We clear mined farmland under contract, and I want us to build our own machine: an armoured tracked demining machine with a tiller on the front. It has to be driven by radio from at least 500 m, or by someone inside when that's safe. If the radio drops out, everything stops. We'd build ten a year. It must till at least 2.5 m wide and 250 mm deep and hold that depth over rolling ground, and its own tracks should only touch soil it has already tilled. Off the job it should do 4 km/h, climb a 25 degree bank and carry the tiller half a metre clear. If it bogs down in a lane, nobody can walk to it, so it needs to haul itself out backwards on a rope with 90 kN.

It travels on our low-loader, so keep it under 28 t, 8.5 m long, 4 m wide and 4 m high. Whoever is inside has to be safe from fragments and from a roll-over to ISO 3471. Mines will go off under the tiller, so our crews must be able to mend it in the field. They already stock round-shank cutting chisels (20 mm shank, 42 long, 44 washer), so use those. Our chargers and spares are 24 V.

I'd like the build cost under 450,000 euros each. We're a plate and welding shop with a lathe and a mill. The mill table is 1600 x 800 and we have no big boring machine. The press brake won't bend 12 mm plate much wider than 1.5 m. Buy in whatever the earthmoving trade already makes well.

**Design reasoning**

**Tilling ahead of our own tracks**

The tracks set the width of cut. With 600 shoes on a 1900 gauge they cover 2500, so a 2.5 m cut would leave nothing for steering. I space 65 chisels 43.3 apart: 64 x 43.3 + 34 for a chisel's head = 2805, about 150 beyond each track. The tips run on a radius of 504. The rotor is a tube of 219 with eight discs and six outer tubes, which carry the chisels in two opposed helices.

For depth I could lock the lift cylinders and steer by sensors. But the rotor is 2.83 m ahead of the tracks' middle, so one degree of hull pitch moves it 49 mm. Instead the head rides on skids while the lift floats on an accumulator. The skids bolt on at three heights, for 240, 270 or 300 deep.

The belt cases and skids have to stand outside the cut. That makes the machine 3526 wide over the steps on the cases, and a skid can run on soil that hasn't been tilled. Lanes must overlap, and a skid is a part we expect to lose. The buyer has still to accept that, and a blast test must show what becomes of the belt case above it.

**Power to a head that moves**

Hydraulic motors on the rotor would be simple to route. At about 75% efficiency, though, 204 kW at the rotor needs all of a 270 kW engine and leaves 68 kW of heat. I use shafts: clutch, telescopic cardan shaft, 2.5:1 bevel box, then toothed belts of 44 to 72 teeth. The rotor turns at 2100 / 2.5 x 44 / 72 = 513 rpm, so the tips do 27 m/s. Full engine power gives 270,000 / 53.8 = 5.0 kNm; I rate the rotor at 3.8 kNm, which leaves 66 kW for travel, cooling and the drive line's losses. One belt is good for 190 kW, so there are two, one at each end. The clutch slips at 1500 Nm when a chisel jams.

The price is the joint angle. I expect under 7 degrees on level ground and under 11 in the deepest hollow; past 11 the controller opens the clutch. So the machine can't till with the head held high, and the rotor runs down on a freewheel. Before release it must get a brake, behind the freewheel, that stops it when a stop chain opens; the model doesn't have one yet. Its torque and heat have still to be worked out, for a rotor that I estimate at 83 kg·m², or 120 kJ at full speed. So have the line that holds it off across the moving head, and the way a crew frees it to turn the rotor by hand.

Two arms and two top cylinders carry the head as a four-bar linkage. At full lift the 125 cylinders have a lever of only 124 mm: 490 kN x 0.124 = 61 kNm at 200 bar. The head (4.3 t, estimated) with 0.5 t of soil acts there at about 0.85 m, so it needs 40 kNm. In the working position the lever is about 320 mm. The 80/56 top cylinders pull 102 kN together; their shortest lever, about 450 mm, gives 46 kNm; head and soil need at most 4.8 x 9.81 x 0.71 = 33. Pivot pins are 70: 307 kN over two sections of 3848 mm² is 40 MPa. Bending governs: 307 x (154 + 2 x 25) / 8 = 7.8 kNm, or 232 MPa, so the 42CrMo4 must be bought quenched and tempered, to yield at 650.

**Tracks, and what stands on them**

The rotor must keep its speed while the tracks creep, so a gearbox tied to engine speed loses. Each track gets its own closed hydraulic loop. A 100 cc pump at 2730 rpm gives 273 l/min, which turns a 125 cc motor at 2184 rpm. Through 60:1 and 2.375 m of chain a turn, that is 5.2 km/h, or 5.0 after leakage.

On a 25 degree bank, 25 t needs 245 x sin 25 = 104 kN plus about 22 for rolling. The drives are rated at 30 kNm each: 2 x 30 / 0.382 = 157 kN. Peak torque is 43 kNm, or 113 kN of chain pull. The recoil springs hold 230 kN, and in reverse two runs of chain pull on each idler with 2 x 113 = 226. That is too close: the maker must guarantee the preload, or the peak pressure must come down. Turning on the spot on hard ground, at a friction of 0.8, takes 53 kN a track against 78.

The engine goes behind the cab, as a counterweight. The head exerts 4.3 x 1.8 = 7.7 t·m about the front roller. The other 20.7 t resist with 19.9 t·m even if they centre only midway along the tracks. An engine in front of the cab would block the driver's view of the tiller.

The hull is a tub of 20 and 25 mm S355. Two 200 x 160 x 12 box sections run through it and carry the bolted track frames. Most of the body's and cab's skin is flat 10 mm plate of 450 HB. Going to 15 would add about 1.3 t by my estimate and use up nearly half of the 3 t in hand. The cab stands on four captive isolators, good for 200 kN each in a roll.

**Ten a year from a plate shop**

At ten a year no casting or press tool pays, so nearly everything we make is cut plate, sawn section or turned bar. Rollers, idlers, chains, hub gearboxes, motors, engine and winch are bought; this does most for the cost target. The tiller's hood, of 12 mm plate, is bent in two halves of 1430 to suit the brake, then welded.

Fork plates, bosses and rotor hubs are welded in with stock in their bores and bored in line afterwards, because welding pulls them out of line. The hull, head and rotor don't fit our mill, so this needs a hired portable line borer. The hub gearboxes' plates and the head's side plates are milled loose, before welding. Their seats must be checked afterwards, and trued with the same borer if they have moved.

**Hoses, wires and stopping**

Travel hoses run inside the tub, behind box guards. Two 12 V batteries in series give 24 V through an isolator. One control board drives pumps, brakes, clutch and lamps, and CAN links it to engine, valves, radio and cab. Two stop chains pass through the cab's button, the hull's button and the receiver's contacts. When either opens, the pumps centre, the spring brakes close, the clutch lets go and the engine stops. The relays stay out until a restart. Some of the board's tracks are finished by hand, so an automatic re-route would lose them.

A 25 cc gear pump gives the fan motor about 65 l/min, or 1800 rpm from its 35 cc; at 180 bar that is 100 Nm, or about 90 after losses, against the 80 it is rated for.

**Putting it together and mending it**

Weld, bore and paint the frames; bolt on the track units; pin on the lift frame. Lower in the power pack, then fit cooler, tanks and valves. The head goes on complete with its rotor, then come the cardan shaft, looms, covers, hatch, cab, side armour and belly pans.

In the field, a drift from behind knocks out a chisel. Six side doors open on the machinery. A travel motor is unscrewed from inside the tub and drawn in through its guard, with the track left on.

**Check**

- Tilled width 2.5 m: met, 2805.
- Tracks on tilled soil only: met when driving straight, with about 150 to spare on each side; turns under 2.83² / (2 x 0.152) + 1.3 = 28 m in radius must wait for cleared ground.
- Depth 250: met at the 270 and 300 settings; 240 is for lighter work. Holding depth over rolling ground: to be tested.
- 4 km/h: met, 5.0.
- 25 degree bank: met for pull; grip on loose soil and stability to be tested, once tipping nose down with the head raised has been worked out.
- Half a metre clear: met, about 690 under the chisels.
- 90 kN on the rope: met for lanes up to 100 m. Between the winch's flanges of 410, a barrel of 330 would take only one layer of rope, about 35 m. So the barrel is 210, and carries 105 m of 19 mm rope in four layers. Our oil supply gives 18 kNm; over 181 mm, the outside of the fourth layer, that is 99 kN. On the first layer it is 157, and the winch is rated at 160. Longer lanes: not met, as the deck lies 10 under the flanges and leaves no room for more rope; the longest lane has to be agreed with the buyer. The rope must be anchored behind the machine before it enters the lane.
- Size: met, 7360 x 3526 x 3456.
- 28 t: met by estimate, 25 t; to be weighed.
- Radio 500 m: the set is rated for 1000. The aerial stands on the engine deck, in sight from behind; range from ahead to be tested.
- Everything stops if the radio drops out: not met, as the rotor only coasts down; the stop on a lost link is to be tested once the rotor is braked.
- Driving from inside: met, with a seat and console in the cab.
- Fragments, mines under the tiller and ISO 3471: to be tested.
- Field repair: met for chisels, skids and travel motors; blast damage to be tested.
- Stocked chisels and 24 V: met, with sockets for 20 x 42 shanks and 44 washers, and two 12 V batteries.
- 450,000 euros: not costed; the parts list must be priced before release. Bought crawler parts and flat plate serve it; the hired borer works against it.

One more weak spot: on hard ground only the 2.04 m between the end rollers bears, which is 245 / (1.2 x 2.04) = 100 kPa. How far the tracks sink in tilled soil has yet to be worked out; if too far, the row of rollers must grow.

design.py (build123d, millimetres) builds the pieces and their assembly, and ends with product, the parts list, where each made piece names the folder of its shop programs. Its other words: bodies: what moves as one, the first standing still; joins: how the copies of a body hold; joints: a tree, each at 0 in the pose drawn; stops: copies that meet at the end of a range; loops: pins that close a linkage; couples: gears, screws, belts and cables; springs: their two ends; order: each copy with the way it comes from, and how far; show: about six seconds of the product at work; digs: goes into the ground; yearly: how many are made in a year; spec: the ratings, loads, sizes and flows of such a product; drives: what moves each axis; tools: tool points with their payload; harnesses: wires and cables with their ends, holds and runs, cut to length. Part 1 of 7:

FILE: design.py
"""Armoured tracked demining machine with a tiller head. The front is -x, the machine's left side is -y."""
from collections import Counter
from contextlib import contextmanager
from functools import cache, wraps
from math import acos, atan2, cos, degrees, dist, hypot, pi, radians, sin, tan

from build123d import *


# ---- Patterns that the sizes are written in ----
def polar(r, angle, centre=(0, 0)):
    return centre[0] + r * cos(radians(angle)), centre[1] + r * sin(radians(angle))


def heading(a, b):
    return degrees(atan2(b[1] - a[1], b[0] - a[0]))


def ring(pcd, count, centre=(0, 0), start=0):
    return [polar(pcd / 2, start + 360 * k / count, centre) for k in range(count)]


def spread(first, last, count):
    return [first + (last - first) * k / (count - 1) for k in range(count)]


def out(s):
    return 0, s, 0


def xyz(xz, y=0):
    return xz[0], y, xz[1]


def shifted(points, by):
    return [(by[0] + u, by[1] + v) for u, v in points]


def swung(points, centre, angle):
    return [polar(hypot(*p), angle + heading((0, 0), p), centre) for p in points]


def grid(xs, ys):
    return [(x, y) for x in xs for y in ys]


def pair(half, middle=0):
    return middle - half, middle + half


def both_sides(half):
    return [(-x, z) for x, z in half[::-1]] + half


def rect(xs, ys, r=0):
    return [(xs[0], ys[0], r), (xs[1], ys[0], r), (xs[1], ys[1], r), (xs[0], ys[1], r)]


def mitre(a, b, c, by):
    """Corner b of the path a-b-c, with the path moved to its left."""
    turn = (heading(b, c) - heading(a, b) + 180) % 360 - 180
    return polar(by / cos(radians(turn / 2)), heading(a, b) + 90 + turn / 2, b), turn


def inset(corners, by):
    """An anticlockwise outline moved inward."""
    return [mitre(corners[k - 1], b, corners[(k + 1) % len(corners)], by)[0] for k, b in enumerate(corners)]


# ---- Sizes ----

S355, WEAR, CRMO, C45, BRONZE = "structural steel S355", "wear steel 450 HB", "alloy steel 42CrMo4", "steel C45", "phosphor bronze"
ARMOUR = WEAR  # ballistic plate of 440 to 500 HB
WHITE, DARK, BLACK, GREY, STEEL = "#e9ebef paint", "#383534 paint", "#16191a paint", "#6c7379 paint", "steel"
SIDES = LEFT, RIGHT = -1, 1
HAND = {LEFT: "left", RIGHT: "right"}
UP, DOWN, FORE, AFT, ACROSS = (0, 0, 1), (0, 0, -1), (-1, 0, 0), (1, 0, 0), (0, 1, 0)
CLEAR = {4: 4.5, 6: 6.6, 8: 9, 10: 11, 12: 13.5, 14: 15.5, 16: 17.5, 20: 22, 24: 26}  # clearance holes, ISO 273
PITCH = {4: 0.7, 6: 1, 8: 1.25, 10: 1.5, 12: 1.75, 14: 2, 16: 2, 20: 2.5, 24: 3, 25: 1.5}
HEX_HEAD = {6: (10, 4), 8: (13, 5.3), 10: (16, 6.4), 12: (18, 7.5), 14: (21, 8.8), 16: (24, 10), 20: (30, 12.5), 24: (36, 15)}  # across flats and height, ISO 4017
WELD_GAP, TUBE_GAP = 0.1, 1.5  # a side: round machined pieces, and round tube as rolled
TUBE_LIE = TUBE_GAP - WELD_GAP  # a tube's hole is offset by this, and the tube is clamped against its near side
EDGE_BREAK = 0.4  # at 45 degrees, on plates and tubes whose cut edges a hand meets
FOAM, FOAM_T, FOAM_GAP, GASKET_T = "foam", 6, 4, 3  # seals are of closed-cell EPDM, squeezed by a third

# Main frame: a welded tub between the tracks
TUB_IN, TUB_T, TUB_BOTTOM, TUB_TOP, NOSE_TOP = 560, 25, 380, 1050, 1320
TUB_OUT = TUB_IN + TUB_T
FLOOR_Z, FLOOR_T, FLOOR_X = 385, 25, (-950, 1880)
FLOOR_TOP = FLOOR_Z + FLOOR_T
BULKHEAD_X, BULKHEAD_T, LOWER_WAY_Z, UPPER_WAY_Z = -450, 20, (690, 860), (1130, 1280)
CROSS_X, CROSS_Z, CROSS_BOX, CROSS_HALF, FLANGE_T = (-260, 860), 510, (200, 160, 12), 730, 25
FLANGE_BOLT_X, FLANGE_BOLT_Z, FLANGE_EDGE = 150, spread(-125, 75, 5), 35  # the bolts run down both sides of a cross member and under it
FLANGE_BOLTS = grid(pair(FLANGE_BOLT_X), FLANGE_BOLT_Z[1:]) + grid(spread(*pair(FLANGE_BOLT_X), 7), FLANGE_BOLT_Z[:1])
PAN_X, PAN_BOLTS, PAN_T = (300, 1450), grid((-270, 0, 270), pair(290)), 15
SILL_X, SILL_Z, SILL_H, TAIL_X = 2250, 810, 100, 3100
SILL_BOTTOM, SILL_TOP = SILL_Z - SILL_H / 2, SILL_Z + SILL_H / 2
SILL_RIB, SILL_RIB_T = 95, 15
STERN = (1890.4, FLOOR_TOP - 8), (2134, 750)
TAIL_BEAM_X, WINCH, WINCH_DECK_X, WINCH_DECK_HALF = (2180, 3880), (3570, 1000), (3250, 3880), 760
WINCH_BOLTS, WINCH_GUARD_Y, WINCH_GUARD_T = grid(pair(190), (-470, -400, 400, 470)), WINCH_DECK_HALF - 30, 15
SPROCKET, MOTOR_GUARD, MOTOR_GUARD_L = (1610, 500), (300, 200, 8), 65  # a travel motor is unscrewed and drawn into the tub through its guard
# A rubber diaphragm, clamped from inside, shuts each guard's mouth round the motor's body
MOTOR_WAY = MOTOR_GUARD[0] / 2 - MOTOR_GUARD[2], SPROCKET[1] - FLOOR_TOP
MOTOR_BODY_D, MOUTH_T, DIAPHRAGM_T, DIAPHRAGM_CLAMP_T, DIAPHRAGM_BOLTS = 165, 10, 5, 6, grid(pair(112), pair(66))
NOSE_PLATE_BOLTS, WINCH_BAR_BOLTS = grid(spread(-1790, -1530, 3), (1270,)), grid((-190, -100, 100, 190), (0,))
# Linkage: pivots in side view; forks of two 25 plates on pins of 70, H8/f7. They are welded with stock in their holes, and then bored in line
LIFT_PIVOT, PITCH_PIVOT, LIFT_ANCHOR, LIFT_EYE, PITCH_ANCHOR, PITCH_EYE = (-1250, 800), (-2150, 650), (-590, 640), (-1500, 450), (-800, 1210), (-2350, 1490)
PIN_D, LUG_T, FORK_GAP, FORK_STOCK, BAR_WAY = 70, 25, 154, 3, 80
ARM_Y = TUB_IN - FORK_GAP / 2
RAM_Y = ARM_Y - FORK_GAP - 2 * LUG_T  # a lift cylinder's gland swings past the inner cheek with 26 of room
FORK_HALF = (FORK_GAP + LUG_T) / 2
KEEPER_BOLTS = grid((55,), pair(50))
JIG_HOLE = 6.6  # plates are screwed to the mill's table by these
NOSE_JIG, CHEEK_JIG = [(-800, 700), (-580, 1200), (-1550, 1200), (-1500, 900), (-1100, 600), (-1050, 1200)], [(-900, 520), (-560, 1220), (-1000, 1050), (-1150, 680), (-520, 850)]
# Drive line: engine, splitter box, clutch and shafts lie on one axis
DRIVE_Z, FLYWHEEL_X = 1100, 1300
THRUST_T, THRUST_PLAY = 5, 0.2  # clutch pack and splitter shaft each bear on a shoulder of their own case
SHAFT_BEARING_BOLTS = grid(pair(85), pair(85, DRIVE_Z))
BEARER_X, BEARER_Y, BEARER_TOP, MOUNT_BOLTS = (1000, 1400, 2000), 460, 860, grid(pair(75), (0,))  # one pair under the splitter box, two under the engine
DRIVE_FLOAT, CROSS_FLOAT, SET_SCREW_IN, SET_SCREW_L = 10, 5, 40, 35  # a set screw holds one end of each coupling shaft, and the other end has this room

# Track units: chain of 190 pitch with 46 shoes; offsets across are from the chain's middle, outward
TRACK_Y, SHOE_W, LINK_PITCH, LINKS, TEETH = 950, 600, 190, 46, 25
RAIL_H, SHOE_UNDER, SHOE_T, GROUSER_H, CHAIN_BUSH_D = 60, 45, 12, 35, 60
PIN_LINE_Z = SHOE_UNDER + SHOE_T + GROUSER_H
SPROCKET_R = LINK_PITCH / 2 / sin(2 * pi / TEETH)
IDLER, IDLER_D, RECOIL = (-1616, 490), 560, 100
ROLLER_X, ROLLER_D, ROLLER_BOLTS = spread(-960, 1080, 9), 160, grid(pair(55), pair(150))
ROLLER_Z = PIN_LINE_Z + RAIL_H + ROLLER_D / 2
CARRIER_X, CARRIER_Z, CARRIER_D, CARRIER_BOLTS = (-600, 400), 773, 120, grid(pair(65), (-130,))
FRAME_IN, FRAME_T, FRAME_TOP, FRAME_END_X, FORK_TIP_X = 175, 20, 625, 1180, -1790
FRAME_OUT = FRAME_IN + FRAME_T
FLANGE_TIP_X, FORK_ROOT_X, FORK_FLANGE = -1730, -1230, (110, 240)  # top plate and roller rails run on as flanges of the idler's fork
FRAME_LUG_X, WEB_T = (-930, -370, 80, 640), 30
FOOT_Z, FOOT_IN, FOOT_BAR, SLIDE_BAR, SLIDE_HALF = ROLLER_Z + 55, 120, (90, 30), (50, 25), 55
FRAME_BOTTOM = FOOT_Z + FOOT_BAR[1]
ABUTMENT_X, ABUTMENT_BOLTS, YOKE_REACH, YOKE_FLANGE_BOLTS, SEAT_T = 140, grid(pair(95), (0,)), 390, grid((0,), pair(90)), 40
RECOIL_L = ABUTMENT_X - IDLER[0] - YOKE_REACH
SPRING_D, SPRING_WIRE, SPRING_TURNS, SPRING_L = 260, 65, 17, RECOIL_L - 2 * SEAT_T  # 1500 N/mm; its preload is over twice the greatest chain pull, 113 kN
SPRING_STEM_D = SPRING_D - 2 * SPRING_WIRE - 10  # the stems guide the spring, and meet at full recoil
SLIDE_PLAY, FORK_TIE_X = 3, (-1220, -1080)  # the idler's blocks lie on the lower rails, with this room above them and at each side
# Chain guides: wear bars 15 beside the links and under the rollers' flanges, on bolted brackets between the rollers
ROLLER_PITCH = ROLLER_X[1] - ROLLER_X[0]
GUIDE_X, GUIDE_BRACKET_X = (ROLLER_X[1] + ROLLER_PITCH / 2, ROLLER_X[-2] - ROLLER_PITCH / 2), spread(-ROLLER_PITCH, ROLLER_PITCH, 3)
GUIDE_IN, GUIDE_T, GUIDE_Z, GUIDE_BOLTS = 106, 15, (70, 126), [(x, 150) for u in GUIDE_BRACKET_X for x in pair(32, u)]
GUIDE_FOOT_Y = GUIDE_IN + GUIDE_T, FOOT_IN + FOOT_BAR[0]
DRIVE_PLATE_T, DRIVE_BOLTS, SPROCKET_BOLTS, MOTOR_BOLTS = 50, ring(320, 20, start=9), ring(400, 20), grid(pair(108), (0,))
MOTOR_FACE, DRIVE_SPIGOT, DRIVE_JIG = -FRAME_OUT - DRIVE_PLATE_T, 270, [(-330, 0), *ring(360, 4)]
PINION_FACE = MOTOR_FACE + 130
DRIVE_TOP, DRIVE_BOTTOM = [(1000, FRAME_TOP + 1.5 * FRAME_T), (1190, FRAME_TOP + 1.5 * FRAME_T), (SPROCKET[0], 715)], 300  # the flanges of the drive plate
DRIVE_FLANGE_Y = -330, -65

# Lift frame and cylinders
ARM_L, ARM_ANGLE, ARM_T, ARM_HALF = dist(LIFT_PIVOT, PITCH_PIVOT), heading(LIFT_PIVOT, PITCH_PIVOT), 15, 45
ARM_STRAP = (100, 111), (ARM_L - 30, 72)
EYE_L, SHIM_T = FORK_GAP - 1, 3  # shims of 1 to 5 are picked to suit the welded forks
TORQUE_TUBE_AT, TORQUE_TUBE_D, BOSS_D, BOSS_L, BUSH_D = 300, 177.8, 130, EYE_L - 2 * SHIM_T, 85
TORQUE_TUBE = polar(TORQUE_TUBE_AT, ARM_ANGLE, LIFT_PIVOT)
KEEPER_ANGLE = {LIFT_PIVOT: 0, LIFT_ANCHOR: -90, LIFT_EYE: heading(LIFT_EYE, TORQUE_TUBE), PITCH_PIVOT: 100, PITCH_ANCHOR: -45, PITCH_EYE: -70}
PIN_FIT, PIN_L, PIN_HEAD = PIN_D - 0.05, FORK_GAP + 2 * LUG_T + 4, 25  # the chamfer stands clear of the fork
KEEPER_T, KEEPER_SLOT, KEEPER_FLAT = 10, 10.5, 25  # the keeper lies against the flat floor of a milled slot, as in DIN 15058
# The skids can follow the ground to 230 below the tracks, and the head pitches 30 degrees; the ends of the strokes keep the cardan joints under 45
LIFT_STROKE, PITCH_STROKE = (-120, 150), (-75, 305)
LIFT_RAM = dict(bore=125, rod_d=70, length=dist(LIFT_ANCHOR, LIFT_EYE), stroke=LIFT_STROKE, gland=660)
PITCH_RAM = dict(bore=80, rod_d=56, length=dist(PITCH_ANCHOR, PITCH_EYE), stroke=PITCH_STROKE, gland=1230)
EYE_D, PISTON_L, GLAND_L = 124, 80, 110
# Tiller head, in side view
ROTOR, JACK, HEAD_IN, HEAD_T = (-2830, 440), (-2540, 1150), 1430, 20
HEAD_OUT = HEAD_IN + HEAD_T
HOOD, HOOD_T, LINER = [(-2267, 300), (-2267, 714), (-2557, 1004), (-2890, 1004)], 12, (250, 12)
HOOD_TOP, HOOD_BACK = HOOD[2][1] + HOOD_T / 2, HOOD[0][0] + HOOD_T / 2
BEAM, FRONT_BEAM, TOP_BEAM = (140, 140, 10), (150, 100, 10), (120, 100, 10)
FRONT_BEAM_AT, TOP_BEAM_AT = (-2810, HOOD_TOP + FRONT_BEAM[1] / 2), (-2460, 1340)
REAR_BEAM_AT = polar((HOOD_T + BEAM[1]) / 2, 45, polar(dist(*HOOD[1:3]) / 2, 135, HOOD[1]))
COVER, COVER_T, RIB_Y = [(-2860, 1113), (-2775, 1113), (-2522, 1393), (-2445, 1393)], 6, 1210
COVER_BOLT_X, COVER_BOLT_Y = (-2835, -2466), (-1150, -750, -250, 450, 750, 1150)
MAT_BOLTS, MAT_T, MAT_STRIP_T = grid(spread(-0.9 * HEAD_IN, 0.9 * HEAD_IN, 10), (340,)), 12, 10
GEARBOX_BOLTS, YOKE_L, YOKE_BOLTS = grid(pair(110), pair(170)), 115, [polar(75, angle) for angle in (55, 125, 235, 305)]  # flanges to ISO 12667
HEAD_JOINT, HULL_JOINT, TRUNNION_Y = (-2225, JACK[1]), (-655, DRIVE_Z), 67
TROUGH_X, TROUGH_HALF, TROUGH_Z, TROUGH_T, TROUGH_LIP = (-740, BULKHEAD_X), 200, (950, 1300), 8, 75  # catches a broken cardan shaft
TROUGH_BOLTS, JOINT_HOOD_BOLTS, TOP_BEAM_BACK = grid((-700, -520), pair(TROUGH_HALF + 55)), grid((-20, 135), (TOP_BEAM_AT[1],)), TOP_BEAM_AT[0] + TOP_BEAM[0] / 2
COOLER_BOX, COOLER_BOX_Y = [(-2480, 1396), (-2430, 1650), (-2540, 1765), (-2880, 1765)], (80, 380)
COOLER_BOX_FRONT, OIL_COOLER_AT = ((-2876, 1762), (-2745, 1170)), (-2700, 1705)
OIL_COOLER_BOLTS, OIL_COOLER_Y = shifted(grid(pair(110), pair(25)), OIL_COOLER_AT), sum(COOLER_BOX_Y) / 2
CASE = [(-2700, 237), (-2545, 300), (-2340, 1215), (-2550, 1395), (-2950, 930), (-3070, 500), (-3020, 265)]
CASE_DEPTH, CASE_T, CASE_RING_T = 225, 10, 15
LID_Y = HEAD_OUT + CASE_DEPTH + CASE_RING_T
CASE_BOLT_SHARES = (0.5,), (0.14, 0.42, 0.62, 0.82), (0.2, 0.75), (0.08, 0.45, 0.8), (0.15, 0.55), (0.15, 0.85), (0.15, 0.9)  # along each side, clear of the pulleys
CASE_BOLTS = [polar(dist(a, b) * share, heading(a, b), a)
              for a, b, shares in zip(inset(CASE, 27), inset(CASE[1:] + CASE[:1], 27), CASE_BOLT_SHARES) for share in shares]
SKID_BOLTS, LID_BOLTS = [p for p in CASE_BOLTS if p[1] < 480], [p for p in CASE_BOLTS if p[1] >= 480]
SKID_CHEEK_T, SKID_SOLE_T = 15, 12
SKID_STEPS = 0, 30, 60  # the skids' three settings, for depths of 240, 270 and 300
SIDE_PLATE_BOLTS = [(-3075, 780), (-3115, 610), (-3170, 400)]
PORT, STEP_AT = (-2565, 1050), (-2810, 490)
PORT_BOLTS = ring(250, 6, PORT)
# Rotor: a basket of six tubes with 65 chisels on lines 43.3 apart
LINES, LINE_PITCH, BASKET_R, BASKET_TUBES, BASKET_TUBE_D, CORE_D, CORE_HALF = 65, 43.3, 290, 6, 88.9, 219, 1310
BASKET_WALL, BASKET_HALF, PLUG_L = 12.5, HEAD_IN - 12, 95
PLUG_D = BASKET_TUBE_D - 2 * (BASKET_WALL + TUBE_GAP)
LINE_TUBE = [n % BASKET_TUBES for n in range(LINES // 2)] + [4]  # from the middle out: two opposed helices, whose last chisels balance their neighbours
DISC_Y, DISC_T, CHISEL_SEAT, CHISEL_ANGLE, CHISEL_H = spread(-1260, 1260, 8), 25, (176, 25), 40, 46
CHISEL_TIP = polar(CHISEL_H, CHISEL_ANGLE, (BASKET_R + CHISEL_SEAT[0], CHISEL_SEAT[1]))  # on a radius of 504
SOCKET_FOOT = (14, 32), (8, 84)  # beside the chisel's axis, and behind its seat
WRAP_RING, WRAP_RING_Y = (300, 15), (DISC_Y[-1] + DISC_T / 2, BASKET_HALF)
# Rotor bearings and belts; places along the shafts are from the side plate's outer face
HUB_FACE, STUB_BOLTS, BEARING_FACE, CAP_T, SHAFT_END, PULLEY_Z = -90, ring(190, 8), 50, 14, 200, (80, 218)
HUB_PILOT, HUB_L, BORING_STOCK = 100, 80, 2
ROTOR_BEARING, JACK_BEARING, JACK_INNER_FACE = (120, 215, 58), (85, 150, 36), -64
ROTOR_SEAT, JACK_SEAT, ROTOR_BORE, JACK_BORE, ROTOR_SPIGOT, JACK_SPIGOT = ROTOR_BEARING[0] + 0.02, JACK_BEARING[0] + 0.02, 110, 80, 260, 185
COUPLING_FACE, PULLEY_WEB, SLIP, KEY_PLAY = -130, SHAFT_END + 2, 0.05, 0.4
TOWER_JIG, SIDE_JIG = [(-2170, 830), (-2210, 560), (-2320, 1250), (-2410, 1520), (-2690, 1070)], [(-2850, 810), (-2400, 690), (-2550, 1290), (-3080, 400), (-2450, 350)]
ROTOR_HOUSING_BOLTS, JACK_HOUSING_BOLTS = ring(296, 8, start=22.5), ring(220, 6, start=30)
# To draw a rotor bearing, oil is pumped under it from the shaft's end thread, and four screws jack its housing off the side plate
JACKING_HOLES, OIL_GROOVE_Z = swung(ROTOR_HOUSING_BOLTS[::2], (0, 0), 22.5), BEARING_FACE - ROTOR_BEARING[2] / 2
OIL_WAYS = [(15.5, Plane.XY.offset(SHAFT_END), SHAFT_END - OIL_GROOVE_Z + 3), (5, Plane((0, ROTOR_SEAT / 2, OIL_GROOVE_Z), z_dir=ACROSS), 56)]
ROTOR_FLANGE_D, JACK_FLANGE_D, JACK_SEAL_D, ROTOR_LAND, JACK_LAND = 335, 255, 120, 140, 100
BEVEL_RATIO, BELT_PITCH, BELT_W, ROTOR_TEETH, JACK_TEETH, JOCKEY_TEETH = 2.5, 14, 125, 72, 44, 34  # the rotor turns 513 times a minute
CROWN_D, BEVEL_FACE, BEVEL_CASE_D, BEVEL_CASE_W = 245, 42, 270, 260  # spiral bevel gears of 35 and 14 teeth, module 7
TIP_R = {teeth: teeth * BELT_PITCH / 2 / pi - 1.4 for teeth in (ROTOR_TEETH, JACK_TEETH, JOCKEY_TEETH)}  # 14M, ISO 13050
ROTOR_KEY, JACK_KEY, KEY_Z, COUPLING_KEY_Z = (28, 16, 100, 45), (22, 14, 110, 31), 138, -190  # DIN 6885: width, height, length, floor from the axis
FLOAT = 3  # the right bearing slides so far each way, for heat and the width of the welded head; two rings fix the left one
# A jockey pulley is screwed out against the slack front run of each belt
JOCKEY, JOCKEY_WAY, TAKE_UP = (-2828, 868), heading(ROTOR, JACK) + 90, (-50, 25)  # 20 of belt less and 14 more; a carbon belt needs 4 each way
SLIDE_T, SLIDE_BACK, SLIDE_BOLTS = 25, -110, grid((-50,), pair(75))
NIPPLE = {piece: Plane((-d / 2, 0, z), z_dir=FORE)
          for piece, d, z in (("Rotor", ROTOR_FLANGE_D, BEARING_FACE - ROTOR_BEARING[2] / 2), ("Jack", JACK_FLANGE_D, BEARING_FACE - JACK_BEARING[2] / 2), ("Arm", BOSS_D, 0))}
GREASE_WAY, GROMMET_D = heading(*CASE[1:3]) - 90, 18  # the bearings are greased through the back of the belt case
# Push guard
GUARD_Y, MID_STAY_Y, GUARD_TUBE, PICKET_TUBE, STAY_TUBE, STAY_WALL, TOP_BAR_D = 1300, -100, 80, 60, 60, 6, 100
GUARD_FOOT, GUARD_KNEE, GUARD_TIP, STAY_FOOT, STAY_HEAD = (-2805, 1200), (-3215, 1885), (-3470, 1950), (-2440, 1460), (-3110, 1840)
GUARD_ANGLE, STAY_ANGLE, FOOT_REACH, LOW_BAR_AT = heading(GUARD_FOOT, GUARD_KNEE), heading(STAY_FOOT, STAY_HEAD), 45, 240
GUARD_L = dist(GUARD_FOOT, GUARD_KNEE)
# Each stay is slotted over its end plates, and its foot is bolted in a fork, with a washer picked to suit
STAY_REACH, STAY_LAP, STAY_SLOT, STAY_SHIM_T = 80, 82, LUG_T + 1, 4
STAY_LIE, STAY_EAR = (STAY_SLOT - LUG_T) / 2, [(x, STAY_FOOT[1] + 45, 35) for x in pair(-45, STAY_FOOT[0])]
HORN_Y = RIB_Y + 1.5 * LUG_T
STAY_CHEEK_Y = [*pair(HORN_Y + LUG_T + STAY_SHIM_T), MID_STAY_Y - LUG_T - STAY_SHIM_T, MID_STAY_Y + LUG_T]

# Power pack, about the middle of the flywheel's face
FLYWHEEL_BOLTS, SPLITTER_FACE, CLUTCH_FACE, CLUTCH_BOLTS = ring(530.2, 12, start=15), -240, -500, ring(370, 6)  # SAE 1
TRAVEL_PADS, GEAR_PADS, PAD_BOLTS = grid(pair(350), (60,)), grid(pair(140), (330,)), grid(pair(90.5), (0,))  # SAE C, two bolts
MOUNT_H, ENGINE_FOOT_T = 60, 30
SPLITTER_FEET, ENGINE_FEET = (grid([x - FLYWHEEL_X for x in xs], pair(BEARER_Y)) for xs in (BEARER_X[:1], BEARER_X[1:]))
ENGINE_TOP, CLEANER_BOLTS, SILENCER_BOLTS = 560, grid(pair(60, 260), pair(60)), grid(pair(60, 800), pair(60))
INTAKE, INTAKE_HOLE, EXHAUST, STACK, EXHAUST_D = (1560, -380), 200, (2500, -500), (1100, -700), 139.7
FAN_AT, FAN_BOLTS, FAN_FOOT_BOLTS, COOLER_X, COOLER_HALF = (2540, 1520), ring(150, 4, start=45), grid((-100,), (-150, 0, 150)), (2780, 2980), 580
COOLER_BOLTS, REAR_FLOOR_T = grid((COOLER_X[0] - 35, COOLER_X[1] + 35), pair(530)), 20
REAR_FLOOR_TOP = SILL_TOP + REAR_FLOOR_T
FENDER_T = 20
FENDER_TOP = TUB_TOP + FENDER_T
TANK, TANK_T, TANK_AT, TANK_FOOT_X, TANK_BOLT_Y, FILLER_X = (1440, 530, 470), 4, (1370, 925), pair(550), pair(292), 500  # 350 litres each
TANK_Z = FENDER_TOP + 12
TANK_TOP = TANK_Z + TANK[2] + TANK_T
VALVE_AT, VALVE_BOLTS, FILTER_X, FILTER_BOLTS = (50, 950), grid(pair(215), pair(70)), -470, ring(170, 4, start=45)
FILTER_FLANGE_T = 15
DIP_PIPE, DIP_L, DIP_MOUTH_Z = (42.4, 2.6), {"Long": 420, "Short": 275}, TANK_Z + 45
GAUGE_AT, GAUGE_HOLES, DRAIN_AT = (1200, TANK_Z + 300), grid((0,), pair(127)), (1550, TANK_Z + 36)
SENDER_AT, SENDER_BOSS_T = (-290, 185), 15  # from the middle of a tank's top, aft and outward

# Body armour. PLAN: corners of the right side's inner face, from the nose to the tail
ARMOUR_T, POST_T, POST_W, SEAM, BOLT_IN = 10, 12, 130, 3, 80
PLAN = [(-1470, 825), (-830, 1270), (SILL_X, 1270), (TAIL_X, 1040), (3850, 1040)]
WALL_L = [dist(a, b) for a, b in zip(PLAN, PLAN[1:])]
DECK_Z, HOOD_Z, PANEL_Z, SKIRT_Z, TAIL_TIP_Z = 1770, 2240, 1060, 955, 2160
MID_X, SHOULDER_X, POD_BROW_X, POD_CHIN_Z, TAIL_FOOT_X = 490, 970, -1140, 1270, 3190
MID_U, SHOULDER_U = MID_X - PLAN[1][0], SHOULDER_X - PLAN[1][0]
HINGE_ROW, TAIL_HINGE_ROW, TAIL_HINGE_U, LOCK_Z = spread(1135, 1690, 5), spread(1250, 1900, 5), WALL_L[2] - 20, 1305
KNUCKLE_D, KNUCKLE_Y, HINGE_SEAM, SIDE_SWING, LATCH_D, GUIDE_D, BAFFLE_X = 28, (-140, 250), 8.5, 80, 44, 30, 2880
BUMPER_AT, TAIL_EYE_AT = (60, 1420), (700, 960)
POD_BOLTS = grid((BOLT_IN,), (1110, 1220)) + grid((WALL_L[0] - BOLT_IN,), (1140, 1715))
MID_BOLTS = grid((BOLT_IN,), (1140, 1715)) + grid((MID_U - BOLT_IN,), HINGE_ROW)
ENGINE_BOLTS = grid((MID_U + BOLT_IN,), HINGE_ROW) + grid((WALL_L[1] - BOLT_IN,), (1140, 2160))
COOLER_PANEL_BOLTS = grid((BOLT_IN,), (950, 2160)) + grid((TAIL_HINGE_U - BOLT_IN,), TAIL_HINGE_ROW)
TAIL_BOLTS = grid((60,), (1010, 1315, 1570, 1905)) + list(zip(spread(60, 620, 4), spread(2185, 2125, 4)))
LOCKS = [(0, WALL_L[0] - BOLT_IN), (1, BOLT_IN), (1, WALL_L[1] - BOLT_IN), (2, BOLT_IN)]  # wall, and place along it
# Service doors: hinge, its bolts' heights, wall, place along it, the side on which the door lies, and all the door's bolts
SIDE_DOORS = {"mid": ("Short hinge", HINGE_ROW, 1, MID_U, -1, MID_BOLTS), "engine": ("Short hinge", HINGE_ROW, 1, MID_U, 1, ENGINE_BOLTS),
              "cooler": ("Long hinge", TAIL_HINGE_ROW, 2, TAIL_HINGE_U, -1, COOLER_PANEL_BOLTS)}
SKIRT_RAIL_H = 40  # the rail lies wholly above the grousers
SKIRT_BOLTS = grid(spread(140, 2680, 6), (TUB_TOP - SKIRT_RAIL_H / 2,))
COWL, COWL_HALF, COWL_T = [(725, DECK_Z), (750, 2290), (1012, 2380), (1012, HOOD_Z + 10)], 782, 6
HATCH_X, HATCH_HALF, HATCH_T = (1025, TAIL_X), 600, 10
HATCH_BOLTS, CENTRE_DECK_BOLTS = grid(spread(1250, 3000, 5), pair(HATCH_HALF + 22)), grid((-380, 130, 640), pair(612))
CAB_MOUNT_Y, CAB_RAIL_T, CAB_MOUNT_H, BREAST_T = 700, 25, 55, 15
CAB_MOUNTS, CAB_MOUNT_BOLTS = grid((-100, MID_X), pair(CAB_MOUNT_Y)), grid(pair(75), pair(35))
EXHAUST_BOLTS, EXHAUST_FLANGE_D, EXHAUST_WALL, EXHAUST_BEND, TAIL_PIPE_D, STACK_FOOT_Z, STACK_RUN_Z = ring(200, 4, EXHAUST, 53), 235, 5.6, 210, 127, HOOD_Z - 30, 2470
EXHAUST_PATH = [(*EXHAUST, STACK_FOOT_Z), *[(*xy, STACK_RUN_Z) for xy in (EXHAUST, STACK)], (*STACK, 2715)]
SPOUT_PATH = [EXHAUST_PATH[-1], (*STACK, 2900), (STACK[0] + 170, STACK[1] - 60, 2960)]
STACK_STAY_AT, STACK_STAY_WAY = polar(850, heading(EXHAUST, STACK), EXHAUST), heading(STACK, EXHAUST)
STACK_STAY_T, STACK_STAY_Y = 4, 100  # the stay stands across the pipe, and bends as the hot pipe grows
STACK_STAY_BOLTS = grid((50,), pair(22, STACK_STAY_Y))
VENT_X, VENT_HALF, DOME_AT, DOME_BOLTS = (1160, 1720), 250, (2800, 250), grid(pair(170), (0,))
LAMP_Y, LAMP_AT, LAMP_BOLTS = 720, 500, grid((0,), pair(65))
POD_BUMPER, POD_BUMPER_T, POD_BUMPER_Y, POD_BUMPER_Z = (35, 130), 20, 805, 1140
POD_SLOPE = (PLAN[0][0] + 6, POD_CHIN_Z), (POD_BROW_X + 2, DECK_Z - 6)

# Cab. CAB_NOSE: the inner face of the three front walls, in plan
CAB_HALF, CAB_REAR_X, CAB_SKIRT_Z, EAVES_Z, ROOF_T, CAB_FLOOR_T = 780, 985, 1790, 3240, 15, 25
CAB_IN, CAB_FLOOR_Z = CAB_HALF - ARMOUR_T, DECK_Z + CAB_RAIL_T + CAB_MOUNT_H
CAB_FLOOR_TOP = CAB_FLOOR_Z + CAB_FLOOR_T
CAB_CORNER, CAB_FRONT_X, CAB_FRONT_HALF = (-203, CAB_IN), -510, 347
CAB_NOSE = [(CAB_CORNER[0], -CAB_IN), (CAB_FRONT_X, -CAB_FRONT_HALF), (CAB_FRONT_X, CAB_FRONT_HALF), CAB_CORNER]
FRONT_OVERRUN, SIDE_OVERRUN = 0.25, 0.5  # front and sides run so far past the corners, so that the broken edges meet at the welds' roots
CAB_APRON, CAB_BACK_Z, SHELF_ANGLE = ((650, CAB_FLOOR_TOP + 0.5), (690, 2340)), 2432, 20
APRON_EDGE = polar(ARMOUR_T / 2, heading(*CAB_APRON) - 90, CAB_APRON[1])
CAB_SHELF = swung(grid((0, (CAB_REAR_X - 1.5 * ARMOUR_T - APRON_EDGE[0]) / cos(radians(SHELF_ANGLE))), (ARMOUR_T / 2 + WELD_GAP,)), APRON_EDGE, SHELF_ANGLE)
DOOR_X, DOOR_Z, DOOR_LAP, DOOR_WINDOW_AT, HANDLE_AT = (-95, 605), (2010, 3180), 25, (265, 2735), (-5, 2310)
DOOR_LOCK_AT = HANDLE_AT[0], 3060
HINGE_X, HINGE_PROUD, HINGE_Z, DOOR_SWING, HANDLE_SWING = 610, 34, (2215, 2965), 95, 75
HINGE_BOLTS, HANDLE_BOLTS = {s: grid((s * 50,), (-70, 0, 70)) for s in SIDES}, grid((0,), pair(42))
DOOR_FACE, RAMP_H, PANE_T = CAB_HALF + FOAM_GAP + ARMOUR_T, 6, 45
LATCH_FACE = CAB_IN - RAMP_H - DOOR_FACE - 0.2
LATCH_BAR_T, LATCH_SQUARE, LATCH_WASHER_T, SPINDLE_D = 20, 18, 4, 28  # handle and lock each turn a bar that bears 12 kN
# Windows: the clear opening, and the numbers of bolts along its width and height
SMALL_WINDOW, FRONT_WINDOW, CORNER_WINDOW = (350, 400, 4, 4), (480, 890, 3, 5), (330, 890, 3, 5)
GLASS_T, GLASS_LAP, GLASS_ROOM, FRAME_W, SCREEN_Z, REAR_WINDOW_Z = 50, 19, 5, 56, 2490, 2740
CAB_VENT_AT, CAB_VENT_BOLTS = (0, 640), grid(pair(75), (0,))
ROOF_TOP, ROOF_RAIL_H, VISOR_X = EAVES_Z + ROOF_T, 70, -610
ROOF_BOX_X, ROOF_BOX, ROOF_BOX_T, ROOF_BOX_BOLTS = (-160, 750), (350, 560, 125), 4, grid(pair(222), pair(220))
ROOF_RAIL_BOLTS = grid(spread(-130, 930, 4), (ROOF_TOP + 30,))
AIRCON_BOLTS, SEAT_BOLTS, CONSOLE_BOLTS = grid(pair(450), (3070, 3190)), grid((100, 420), pair(170)), grid((-400, -240), pair(130))
# Armour boxes in the air conditioner's duct; air leaves at one side of a web and returns at the other
DUCT_HALF, DUCT_Z, DUCT_BOX_X, DUCT_BOX_HALF, DUCT_BOX_Z = 300, (3080, 3180), (880, CAB_REAR_X - 1.5 * ARMOUR_T), 410, 3050
EAVES, ROOF_SEAM_X = 25, 400  # roof and shield are parted to fit the laser's table
LIGHT_BAR_BOLTS = grid(pair(215), (0,))

# Electrics, in the left bay
BATTERY, BATTERY_AT, BATTERY_Y, POLE_X, STRAP_BOLTS, TRAY_T = (513, 189, 195), (190, -1005), pair(94.5), 215, grid(pair(222), (0,)), 12  # EN 50342-4, size A
STRAP_GAP = 2  # the strap's feet stand clear of the frame, so that its bolts pull it down on the batteries
ISOLATOR_AT, ISOLATOR_BOLTS, RECEIVER_AT, RECEIVER_BOLTS = (210, -685), grid(pair(145), pair(60)), (-720, -880), grid(pair(60), pair(75))
ANTENNA_AT, STOP_AT = (2150, -1180), (-560, -1170)
BOX_AT, BOX, BOX_T, BOX_LIP, BOBBIN_H, BOX_FOOT_BOLTS, BOX_LID_SCREWS = (-305, -1060), (350, 270, 130), 4, 32, 20, grid(pair(192), pair(100)), grid((-150, 0, 150), pair(158))
BOX_FLOOR = FENDER_TOP + BOBBIN_H + 2 * BOX_T
BOARD, BOARD_T, BOARD_Y, STANDOFF_H, STANDOFF_D = (240, 150), 2, 15, 12, 7.1
BOARD_HOLES = grid(spread(-112, 112, 5), (-50,)) + grid((-112, 0, 112), (67,))
HEADER_X, HEADER_Y, GLAND_Z = dict(zip(("J2", "J3", "J4", "J1"), spread(-84, 84, 4))), -62, 85
CAB_GLANDS, EARTH_AT = grid((-350, -280), (-260,)), (2300, -380)
GLAND_BORE = {"gland J1": 8, "gland J2": 16, "gland J3": 15, "gland J4": 16, "cab gland 1": 11, "cab gland 2": 14}
BRIDGE_H, BRIDGE_T, LOOM_R, BRAKE_TEE_X = 24, 2, 6, 1080
STRAP_START, STRAP_ANGLE = polar(hypot(*ARM_STRAP[0]), ARM_ANGLE - heading((0, 0), ARM_STRAP[0]), LIFT_PIVOT), ARM_ANGLE - heading(*ARM_STRAP)
# Ports and sockets of bought units, in the unit's own frame: mouth, way out, diameter
VALVE_PORTS = ["right pitch a", "right pitch b", "right lift a", "right lift b", "left lift a", "left lift b", "left pitch a", "left pitch b", "brakes", "clutch", "winch a", "winch b"]
RAM_PORTS = {"a": (36, 24), "b": (-4, 24), "plug": (-38, 14)}
PORTS = {
    "Engine": {"plug": ((500, -335, 75), out(LEFT), 24), "fuel a": ((800, -255, -90), out(LEFT), 18), "fuel b": ((800, -255, -20), out(LEFT), 18),
               "hot": ((935, -260, 260), AFT, 56), "cold": ((975, -190, -90), AFT, 56)},
    "Travel pump": {"a": ((-130, 0, -120), DOWN, 44), "b": ((-195, 0, -120), DOWN, 44), "suction": ((-335, 75, -30), out(RIGHT), 48), "plug": ((-270, 0, -120), DOWN, 24),
                    "top suction": ((-335, 0, 45), UP, 48), "flush": ((-65, 0, -85), DOWN, 24), "drain": ((-250, 0, 120), UP, 34)},  # the spare suction port is capped
    "Service pump": {"suction": ((-260, 0, -35), FORE, 50), "pressure": ((-260, 0, 40), FORE, 34)},
    "Clutch case": {"oil": ((-370, 0, -183), DOWN, 18)},
    "Travel motor": {"a": ((-50, 0, -235), FORE, 44), "b": ((-50, 0, -175), FORE, 44), "brake": ((0, 45, -155), DOWN, 18), "plug": ((0, -45, -155), DOWN, 14),
                     "drain": ((42, -44, -155), DOWN, 24)},
    "Fan motor": {"a": ((-155, 18, 18), FORE, 34), "b": ((-155, -18, -18), FORE, 34)},
    "Cooler pack": {"hot": ((2755, -330, 2105), FORE, 56), "cold": ((2755, -450, 1000), FORE, 56), "oil in": ((2755, 400, 1000), FORE, 34), "oil out": ((2755, 520, 2090), FORE, 34)},
    "Winch frame": {"a": ((-98, 560, 0), FORE, 24), "b": ((-98, 596, 0), FORE, 24)},
    "Valve bank": {**{name: ((x, -115, z), out(LEFT), 24) for name, (x, z) in zip(VALVE_PORTS, grid(spread(-160, 90, 6), (60, 130)))},
                   "pressure": ((155, -115, 130), out(LEFT), 34), "return": ((155, 0, 205), UP, 34), "plug": ((-215, 0, 130), FORE, 30)},
    "Oil filter": {"front": ((-85, 0, 55), FORE, 34), "rear": ((85, 0, 55), AFT, 34)},
    "Fuel port": {"nipple": ((0, 0, 25), UP, 36)},
    "Oil port": {"nipple": ((0, 0, 25), UP, 50)},
    **{f"{kind} sender": {"plug": ((-42, 0, 38), FORE, 14)} for kind in ("Fuel", "Oil")},
    "Brake tee": {"in": ((0, 0, 65), UP, 18), "left": ((0, -45, 22), out(LEFT), 18), "right": ((0, 45, 22), out(RIGHT), 18)},
    **{barrel: {name: ((size["bore"] / 2 + 45, y, 165), DOWN, d) for name, (y, d) in RAM_PORTS.items()} for barrel, size in (("Lift barrel", LIFT_RAM), ("Pitch barrel", PITCH_RAM))},
    "Bevel case": {"plug": ((105, -155, 50), out(LEFT), 14), "a": ((-112, 155, -15), out(RIGHT), 18), "b": ((-88, 155, 30), out(RIGHT), 18)},
    "Gear oil cooler": {**{lane: ((OIL_COOLER_AT[0] + u, OIL_COOLER_Y + 100, OIL_COOLER_AT[1] - 75), DOWN, 18) for lane, u in zip("ab", pair(115))},
                        "plug": ((OIL_COOLER_AT[0], OIL_COOLER_Y, OIL_COOLER_AT[1] - 165), DOWN, 24)},
    "Work lamp": {"plug": ((0, 0, -20), DOWN, 24)},
    "Light bar": {"plug": ((0, 0, -20), DOWN, 24)},
    "Air conditioner": {"plug": ((sum(DUCT_BOX_X) / 2, DUCT_HALF - 10, sum(DUCT_Z) / 2), out(RIGHT), 44)},
    "Console": {"plug": ((-345, -105, 200), out(LEFT), 40), "supply": ((-298, -105, 200), out(LEFT), 44), "lights": ((-345, 105, 200), out(RIGHT), 30), "aircon": ((-298, 105, 200), out(RIGHT), 44)},
    "Isolator": {"plug": ((-185, 0, 50), FORE, 26), "cab": ((-90, 70, 50), out(RIGHT), 44)},
    "Radio receiver": {"plug": ((105, 0, 40), AFT, 32), "aerial": ((-90, 0, 40), FORE, 7)},
    "Antenna": {"plug": ((0, 0, -30), DOWN, 7)},
    "Stop button": {"plug": ((0, 0, -55), DOWN, 14)},
}
# M10 terminal studs, which stand upright
STUDS = {"Battery": {"minus": (POLE_X, -50, BATTERY[2] + 10), "plus": (POLE_X, 50, BATTERY[2] + 10)},
         "Isolator": {name: (x, 0, 100) for name, x in zip(("earth in", "earth out", "out", "in"), spread(-50, 130, 4))},
         "Engine": {"starter": (345, -350, -10), "earth": (395, -350, -10), "bond": (700, -330, -140)}, "Earth stud": {"stud": (0, 0, 10)}}
TANK_PORTS = {LEFT: [(2000, 1130), (2000, 1200)], RIGHT: [(760, 1420), (695, 1230), (695, 1320), (695, 1420), (860, 1430), (970, 1430)]}
# Tie bridges and twin hose clamps, by the piece that they are welded to: foot, way off the face, way of the run, and a clamp's hose
HOLD_PLACES = {
    "Left fender-1": {"cab fork": ((BOX_AT[0] + HEADER_X["J2"], -770, FENDER_TOP), UP, ACROSS), "front fork": ((BOX_AT[0] + HEADER_X["J3"], -700, FENDER_TOP), UP, ACROSS), "rear fender": ((-240, -660, FENDER_TOP), UP, ACROSS),
                      "power 1": ((430, -600, FENDER_TOP), UP, AFT)},
    "Rear fender-1": {"power 2": ((950, -595, FENDER_TOP), UP, AFT), "power 3": ((1420, -595, FENDER_TOP), UP, AFT)},
    "Right fender-1": {"right fork": ((-360, 740, FENDER_TOP), UP, ACROSS)},
    "Breast plate-1": {"riser": ((BULKHEAD_X + BREAST_T, -480, 1560), AFT, UP), **{f"breast {k}": ((BULKHEAD_X + BREAST_T, y, 1400), AFT, ACROSS) for k, y in enumerate((-350, 0, 350), 1)}},
    **{f"Pod wall-{k}": {f"{HAND[s]} pod {n}": ((x, s * (TUB_OUT + ARMOUR_T), 1400), out(s), FORE) for n, x in enumerate((-560, -950), 1)} for k, s in enumerate(SIDES, 1)},
    "Nose cheek-1": {"nose 1": ((-560, -TUB_IN, 1235), out(RIGHT), FORE), "nose 2": ((-780, -TUB_IN, 1020), out(RIGHT), FORE), "nose 3": ((-1050, -TUB_IN, 980), out(RIGHT), FORE)},
    "Front bulkhead-1": {"bulkhead": ((BULKHEAD_X + BULKHEAD_T, -420, 950), AFT, DOWN), **{f"{HAND[s]} window": ((BULKHEAD_X + BULKHEAD_T / 2, s * ARM_Y + 13, UPPER_WAY_Z[0]), UP, FORE, 20) for s in SIDES}},
    "Tub wall-1": {f"wall {k}": ((x, -TUB_IN, 1000), out(RIGHT), AFT) for k, x in enumerate(spread(-50, 1650, 5), 1)},
    "Tub wall-2": {"brake": ((430, TUB_IN, 800), out(LEFT), AFT), **{f"winch {k}": ((x, TUB_IN, 1000), out(LEFT), AFT, 20) for k, x in enumerate((560, 1150, 1700, 2125), 1)}},
    "Cross member-1": {name: ((CROSS_X[0] + u, 0, CROSS_Z + CROSS_BOX[1] / 2), UP, out(LEFT), 20) for name, u in (("lift crossing", -38), ("pitch crossing", 38))},
    "Cross member-2": {f"beam {k}": ((CROSS_X[1] - 55, y, CROSS_Z + CROSS_BOX[1] / 2), UP, ACROSS) for k, y in enumerate((-400, -80, 240), 1)},
    "Tub floor-1": {f"{HAND[s]} floor": ((1250, s * 470, FLOOR_TOP), UP, AFT) for s in SIDES},
    "Rear floor-1": {"winch 5": ((2700, 640, REAR_FLOOR_TOP), UP, AFT, 20)},
    "Oil tank top-1": {**{f"tank {k}": ((x, 720, TANK_TOP), UP, AFT, 28) for k, x in enumerate((1350, 1900), 1)}, "oil tank": ((760, TANK_AT[1] + SENDER_AT[1], TANK_TOP), UP, AFT)},
    "Fuel tank top-1": {"fuel tank": ((760, -TANK_AT[1] - SENDER_AT[1], TANK_TOP), UP, AFT)},
    "Cab bearer-1": {f"bearer {k}": ((x, -CAB_MOUNT_Y - FENDER_T / 2, 1620), out(LEFT), AFT) for k, x in enumerate((-80, 220), 1)},
    "Mid bulkhead-1": {f"lintel {k}": ((MID_X + ARMOUR_T / 2, y, 1705), AFT, ACROSS) for k, y in enumerate(spread(-690, 690, 4), 1)},
    "Arm strap-2": {f"arm {k}": (xyz(polar(6, STRAP_ANGLE - 90, polar(u, STRAP_ANGLE, STRAP_START)), -ARM_Y), xyz(polar(1, STRAP_ANGLE - 90)), xyz(polar(1, STRAP_ANGLE), skew))
                    for k, (u, skew) in enumerate(((110, 0), (470, 1)), 1)},
    "Hood-1": {"hood": ((HOOD_BACK, -240, 590), AFT, UP)},
    "Top beam-1": {"top beam": ((TOP_BEAM_AT[0] + 20, 260, TOP_BEAM_AT[1] - TOP_BEAM[1] / 2), DOWN, FORE)},
    "Left pod deck-1": {f"aerial {k}": ((x, -900, DECK_Z - ARMOUR_T), DOWN, AFT) for k, x in enumerate(spread(-700, 200, 3), 1)},
    "Left side deck-1": {f"aerial {k}": ((x, ANTENNA_AT[1], HOOD_Z - ARMOUR_T), DOWN, AFT) for k, x in enumerate(spread(1100, 1900, 3), 4)},
    "Rear beam-1": {f"{HAND[s]} beam": (xyz(polar(BEAM[1] / 2, 45, REAR_BEAM_AT), s * 260), (1, 0, 1), (-1, 0, 1)) for s in SIDES},
    "Cab floor-1": {"cab 1": ((-300, 380, CAB_FLOOR_TOP), UP, ACROSS)},
    "Cab side-2": {f"cab {k}": ((-160, CAB_IN, z), out(LEFT), UP) for k, z in enumerate((2100, 2560, 3020), 2)},
    "Front roof-1": {f"roof {k}": ((*xy, EAVES_Z), DOWN, out(LEFT)) for k, xy in enumerate(((-160, 600), (-330, 220), (-300, -280)), 1)},
    "Rear roof-1": {"roof 4": ((470, 400, EAVES_Z), DOWN, AFT)},
}
# The control board's headers: for each unit the nets on its plug, in the order of the pins
CAN = ["CANH", "CANL"]
PINOUT = {
    "J1": {"fuses": ["+24V_IN", "+24V_IN", "GND", "GND"]},
    "J2": {"console": ["+24V", "GND", *CAN, "+24V", "STOP_A1", "+24V", "STOP_B1", "STOP_A2", "STOP_B2"],
           "radio": ["+24V", "GND", *CAN, "STOP_A1", "STOP_A2", "STOP_B1", "STOP_B2"], "stop": ["STOP_A2", "STOP_A3", "STOP_B2", "STOP_B3"]},
    "J3": {"valves": ["+24V_SAFE", "GND", *CAN, "BRAKES", "CLUTCH"], "left lamp": ["LEFT_LAMP", "GND"], "right lamp": ["RIGHT_LAMP", "GND"],
           "rotor": ["+5V_ROTOR", "GND", "ROTOR_SPEED"], "lift": ["+5V_LIFT", "GND", "LIFT_STROKE"], "pitch": ["+5V_PITCH", "GND", "PITCH_STROKE"], "cooler": ["+24V_COOLER", "GND"]},
    "J4": {"left pump": ["GND", "LEFT_AHEAD", "LEFT_BACK"], "right pump": ["GND", "RIGHT_AHEAD", "RIGHT_BACK"], "engine": ["+24V_SAFE", "GND", *CAN],
           "left motor": ["+5V_LEFT", "GND", "LEFT_SPEED"], "right motor": ["+5V_RIGHT", "GND", "RIGHT_SPEED"],
           "fuel": ["+5V_FUEL", "GND", "FUEL_LEVEL"], "oil": ["+5V_OIL", "GND", "OIL_LEVEL", "OIL_HEAT"]},
}
UNIT_AMPS = {"fuses": 6.6, "cooler": 4.2, "console": 0.6, "radio": 0.3, "valves": 3, "left lamp": 1.7, "right lamp": 1.7, "left pump": 0.8, "right pump": 0.8}
HOSE_BORE = {14: 6, 20: 12, 28: 19, 36: 25, 44: 32, 56: 45}  # by outer diameter

# Free lengths between ends and holds, in the order of each harness's runs
CUT = {
    "Left travel a": [1010], "Left travel b": [1095], "Left brake": [890], "Left motor drain": [1175], "Right travel a": [1010], "Right travel b": [1095],
    "Right brake": [860], "Right motor drain": [1130], "Brake feed": [825, 1040], "Clutch feed": [1480], "Right pitch a": [575, 605], "Left pitch a": [1145, 925, 605],
    "Right lift a": [1275], "Left lift a": [1155, 810], "Winch a": [745, 610, 570, 440, 610, 815], "Right pitch b": [615, 605], "Left pitch b": [1190, 995, 605],
    "Right lift b": [1345], "Left lift b": [1200, 880], "Winch b": [780, 610, 570, 440, 625, 815], "Right charge": [420], "Left charge": [980], "Fan suction": [650],
    "Service suction": [995], "Right pump drain": [395], "Left pump drain": [1290], "Service pressure": [1385], "Service return": [870],
    "Fan pressure": [1150, 570, 1000], "Fan return": [1020], "Cooler return": [1140, 570, 435], "Top hose": [1060], "Bottom hose": [578], "Gear oil a": [605],
    "Fuel a": [435], "Gear oil b": [545], "Fuel b": [435], "Battery link": [180], "Battery lead": [265], "Battery return": [660],
    "Starter cables": [325, 540, 485, 370, 240, 440], "Earth strap": [305], "Board supply": [245, 365],
    "Front loom": [245, 230, 415, 340, 285, 525, 390, 760, 425, 310, 720, 340, 435, 395, 380, 545, 455, 405, 380, 530, 365, 365, 540, 330, 490, 405, 380],
    "Rear loom": [245, 270, 330, 440, 440, 440, 440, 335, 665, 330, 330, 470, 460, 595, 420, 640, 440, 690, 310, 560, 475, 475, 475, 610, 250, 720, 250],
    "Roof loom": [320, 525, 475, 475, 270, 730, 675, 330, 330, 440, 355, 520, 345], "Cab loom": [245, 165, 575, 475, 255, 325, 830], "Cab supply": [1015, 250],
    "Aerial lead": [785, 465, 465, 1215, 415, 415, 345],
}


# ---- Features that many pieces share ----
PIECES = {}


def listed(entry):
    def enter(make):
        PIECES[make.__name__[5:].replace("_", " ").capitalize()] = entry(make.__name__[5:])
        return cache(make)
    return enter


def made(material, finish, **more):
    """Enters a piece in the parts list as made in the shop."""
    return listed(lambda folder: {"folder": folder, "material": material, "finish": finish, **more})


def bought(name, finish=None, kg=None, **more):
    """Enters a piece in the parts list as bought."""
    return listed(lambda _: {"bought": name, **({"finish": finish} if finish else {}), **({"grams": round(kg * 1000)} if kg else {}), **more})


def tapped(d, points, depth, face=Plane.XY):
    """The tapped holes in a face of a bought unit."""
    return [{"male": False, "d": d, "pitch": PITCH[d], "from": face.from_local_coords((*p, 0)), "to": face.from_local_coords((*p, -depth))} for p in points]


def stem(d, length):
    """The outside thread under a bought part."""
    return [{"male": True, "d": d, "pitch": PITCH[d], "from": [0, 0, 0], "to": [0, 0, -length]}]


def outline(corners):
    """A closed sketch; a corner (x, y, r) is rounded."""
    points = [c[:2] for c in corners]
    clockwise = sum((b[0] - a[0]) * (b[1] + a[1]) for a, b in zip(points, points[1:] + points[:1])) > 0
    with BuildSketch() as sketch:
        Polygon(*(points[::-1] if clockwise else points), align=None)
        for x, y, r in (c for c in corners if c[2:] and c[2]):
            fillet(sketch.vertices().sort_by_distance((x, y, 0))[0], r)
    return sketch.sketch


def plate(t, corners, plane=Plane.XY, mode=Mode.ADD):
    """Extrudes an outline to thickness t, half to each side of the plane."""
    extrude(plane.offset(-t / 2) * outline(corners), t, dir=plane.z_dir, mode=mode)


def window(corners, plane=Plane.XY, through=200):
    plate(through, corners, plane, Mode.SUBTRACT)


def holes(d, points=((0, 0),), face=Plane.XY, depth=None):
    with Locations(face), Locations(*points):
        Hole(d / 2, depth)


def block(xs, ys, zs, r=0, mode=Mode.ADD):
    plate(abs(zs[1] - zs[0]), rect(xs, ys, r), Plane.XY.offset(sum(zs) / 2), mode)


def rod(d, a, b, mode=Mode.ADD):
    with Locations(Plane(a, z_dir=Vector(b) - Vector(a))):
        Cylinder(d / 2, dist(a, b), align=(Align.CENTER, Align.CENTER, Align.MIN), mode=mode)


def turned(profile, plane=Plane.XY, mode=Mode.ADD):
    """Revolves a profile of (diameter, z) about the plane's normal; a corner (diameter, z, c) is chamfered."""
    points, corners = [(d / 2, z) for d, z, *_ in profile], []
    for k, (here, given) in enumerate(zip(points, profile)):
        neighbours = points[k - 1], points[(k + 1) % len(points)]
        corners += [polar(given[2], heading(here, other), here) for other in neighbours] if given[2:] else [here]
    revolve(plane * (Plane.XZ * outline(corners)), Axis(plane.origin, plane.z_dir), mode=mode)


def folded(t, r, path, ys):
    """A plate whose middle follows a path of (x, z), bent to the inner radius r, between two values of y."""
    faces = []
    for side in SIDES:
        bends = [mitre(a, b, c, side * t / 2) for a, b, c in zip(path, path[1:], path[2:])]
        faces.append([polar(side * t / 2, heading(*path[:2]) + 90, path[0]), *[(*p, r if turn * side > 0 else r + t) for p, turn in bends],
                      polar(side * t / 2, heading(*path[-2:]) + 90, path[-1])])
    plate(abs(ys[1] - ys[0]), faces[0] + faces[1][::-1], Plane.XZ.offset(-sum(ys) / 2))


def cut_faces(part, t):
    """The faces round the outline, slots and windows of a flat or folded plate: strips as wide as its thickness t. Without t, the ends of a tube along z."""
    if not t:
        return part.faces().filter_by(Plane.XY)
    return [face for face in part.faces() if abs(2 * (face.area / t + t) - sum(edge.length for edge in face.edges())) < 0.01]


def cut_edges(part, t):
    """Where the cut faces meet the stock's own sides."""
    shared = Counter(edge for face in cut_faces(part, t) for edge in face.edges())
    return [edge for edge, faces in shared.items() if faces == 1]


def edges_broken(t=None, open_holes=False):
    """Gives a plate of thickness t, or a sawn tube, its last feature: a chamfer on the cut edges, and on holes that stay open. The piece as cut is kept as its blank."""
    def finish(blank):
        @wraps(blank)
        def make():
            as_cut = blank()
            with BuildPart() as p:
                add(as_cut)
                chamfer(cut_edges(p.part, t) + [edge for edge in p.edges() if open_holes and edge.is_closed], EDGE_BREAK)
            return p.part
        make.blank = blank
        return make
    return finish


def box_section(w, h, wall, length):
    """Hollow section to EN 10219 along z, about the origin."""
    plate(length, rect(pair(w / 2), pair(h / 2), 2 * wall))
    window(rect(pair(w / 2 - wall), pair(h / 2 - wall), wall), through=length)


def splined(d, plane, length, mode=Mode.ADD):
    """Six straight splines to ISO 14, from the plane along its normal; a hub is cut 0.1 wider."""
    play = 0.1 * (mode == Mode.SUBTRACT)
    with BuildSketch() as section:
        Circle((0.86 * d + play) / 2)
        for angle in (0, 60, 120):
            Rectangle(0.96 * d + play, d / 4 + play, rotation=angle)
    extrude(plane * section.sketch, length, dir=plane.z_dir, mode=mode)


def set_screw_seat(spline_d, plane):
    """The top face of the set screw that bears on a spline, in a hub that begins at the plane."""
    return Plane(plane.from_local_coords((0.96 * spline_d / 2 + SET_SCREW_L, 0, SET_SCREW_IN)), z_dir=plane.x_dir)


def grease_way(face, depth):
    holes(8, face=face, depth=12)
    holes(5, face=face, depth=depth + 1)


def belt_tangents(wheels):
    """The angles at which a belt, going anticlockwise, leaves each of its wheels (centre, radius) for the next."""
    return [(heading(a, b) - degrees(acos((ra - rb) / dist(a, b)))) % 360 for (a, ra), (b, rb) in zip(wheels, wheels[1:])]


def tube(d, wall, length):
    Cylinder(d / 2, length)
    Hole(d / 2 - wall)


def sockets(piece):
    """The hose nipples, plug sockets and terminal studs of a bought unit."""
    for mouth, way, d in PORTS.get(piece, {}).values():
        rod(d, tuple(Vector(mouth) - Vector(way) * 25), mouth)
    for seat in STUDS.get(piece, {}).values():
        turned([(0, -10), (22, -10), (22, 0), (10, 0), (10, 16, 1), (0, 16)], Plane(seat))


# ---- Fasteners: bolts are of class 10.9, and are set with medium threadlocker ----
def hex_bolt(d, length):
    flats, height = HEX_HEAD[d]
    with BuildPart() as p:
        with BuildSketch():
            RegularPolygon(flats / 2, 6, major_radius=False)
        extrude(amount=height)
        rod(d, (0, 0, 0), (0, 0, -length))
    return p.part


def cap_screw(d, length, head, key):
    with BuildPart() as p:
        turned([(0, -length), (d, -length), (d, 0), (head, 0), (head, d, d / 10), (0, d)])
        with BuildSketch(Plane.XY.offset(d)):
            RegularPolygon(key / 2, 6, major_radius=False)
        extrude(amount=-d / 2, mode=Mode.SUBTRACT)
    return p.part


@bought("ISO4017 M6x10")
def make_bolt_m6x10():
    return hex_bolt(6, 10)


@bought("ISO4017 M8x12")
def make_bolt_m8x12():
    return hex_bolt(8, 12)


@bought("ISO4017 M8x16")
def make_bolt_m8x16():
    return hex_bolt(8, 16)


@bought("ISO4017 M8x20")
def make_bolt_m8x20():
    return hex_bolt(8, 20)


@bought("ISO4017 M10x16")
def make_bolt_m10x16():
    return hex_bolt(10, 16)


@bought("ISO4017 M10x20")
def make_bolt_m10x20():
    return hex_bolt(10, 20)


@bought("ISO4017 M10x25")
def make_bolt_m10x25():
    return hex_bolt(10, 25)


@bought("ISO4017 M10x30")
def make_bolt_m10x30():
    return hex_bolt(10, 30)


@bought("ISO4017 M10x35")
def make_bolt_m10x35():
    return hex_bolt(10, 35)


@bought("ISO4017 M10x40")
def make_bolt_m10x40():
    return hex_bolt(10, 40)


@bought("ISO4017 M10x70")
def make_bolt_m10x70():
    return hex_bolt(10, 70)


@bought("ISO4017 M12x80")
def make_bolt_m12x80():
    return hex_bolt(12, 80)


@bought("ISO4017 M12x20")
def make_bolt_m12x20():
    return hex_bolt(12, 20)


@bought("ISO4017 M12x25")
def make_bolt_m12x25():
    return hex_bolt(12, 25)


@bought("ISO4017 M12x30")
def make_bolt_m12x30():
    return hex_bolt(12, 30)


@bought("ISO4017 M12x40")
def make_bolt_m12x40():
    return hex_bolt(12, 40)


@bought("ISO4017 M12x120")
def make_bolt_m12x120():
    return hex_bolt(12, 120)


@bought("ISO4017 M14x35")
def make_bolt_m14x35():
    return hex_bolt(14, 35)


@bought("ISO4017 M16x30")
def make_bolt_m16x30():
    return hex_bolt(16, 30)


@bought("ISO4017 M16x35")
def make_bolt_m16x35():
    return hex_bolt(16, 35)


@bought("ISO4017 M16x40")
def make_bolt_m16x40():
    return hex_bolt(16, 40)


@bought("ISO4017 M16x45")
def make_bolt_m16x45():
    return hex_bolt(16, 45)


@bought("ISO4017 M16x55")
def make_bolt_m16x55():
    return hex_bolt(16, 55)


@bought("ISO4017 M16x80")
def make_bolt_m16x80():
    return hex_bolt(16, 80)


@bought("ISO4017 M20x45")
def make_bolt_m20x45():
    return hex_bolt(20, 45)


@bought("ISO4017 M20x50")
def make_bolt_m20x50():
    return hex_bolt(20, 50)


@bought("ISO4017 M20x60")
def make_bolt_m20x60():
    return hex_bolt(20, 60)


@bought("ISO4017 M20x80")
def make_bolt_m20x80():
    return hex_bolt(20, 80)


@bought("ISO4017 M24x50")
def make_bolt_m24x50():
    return hex_bolt(24, 50)


@bought("ISO4017 M24x110")
def make_bolt_m24x110():
    return hex_bolt(24, 110)
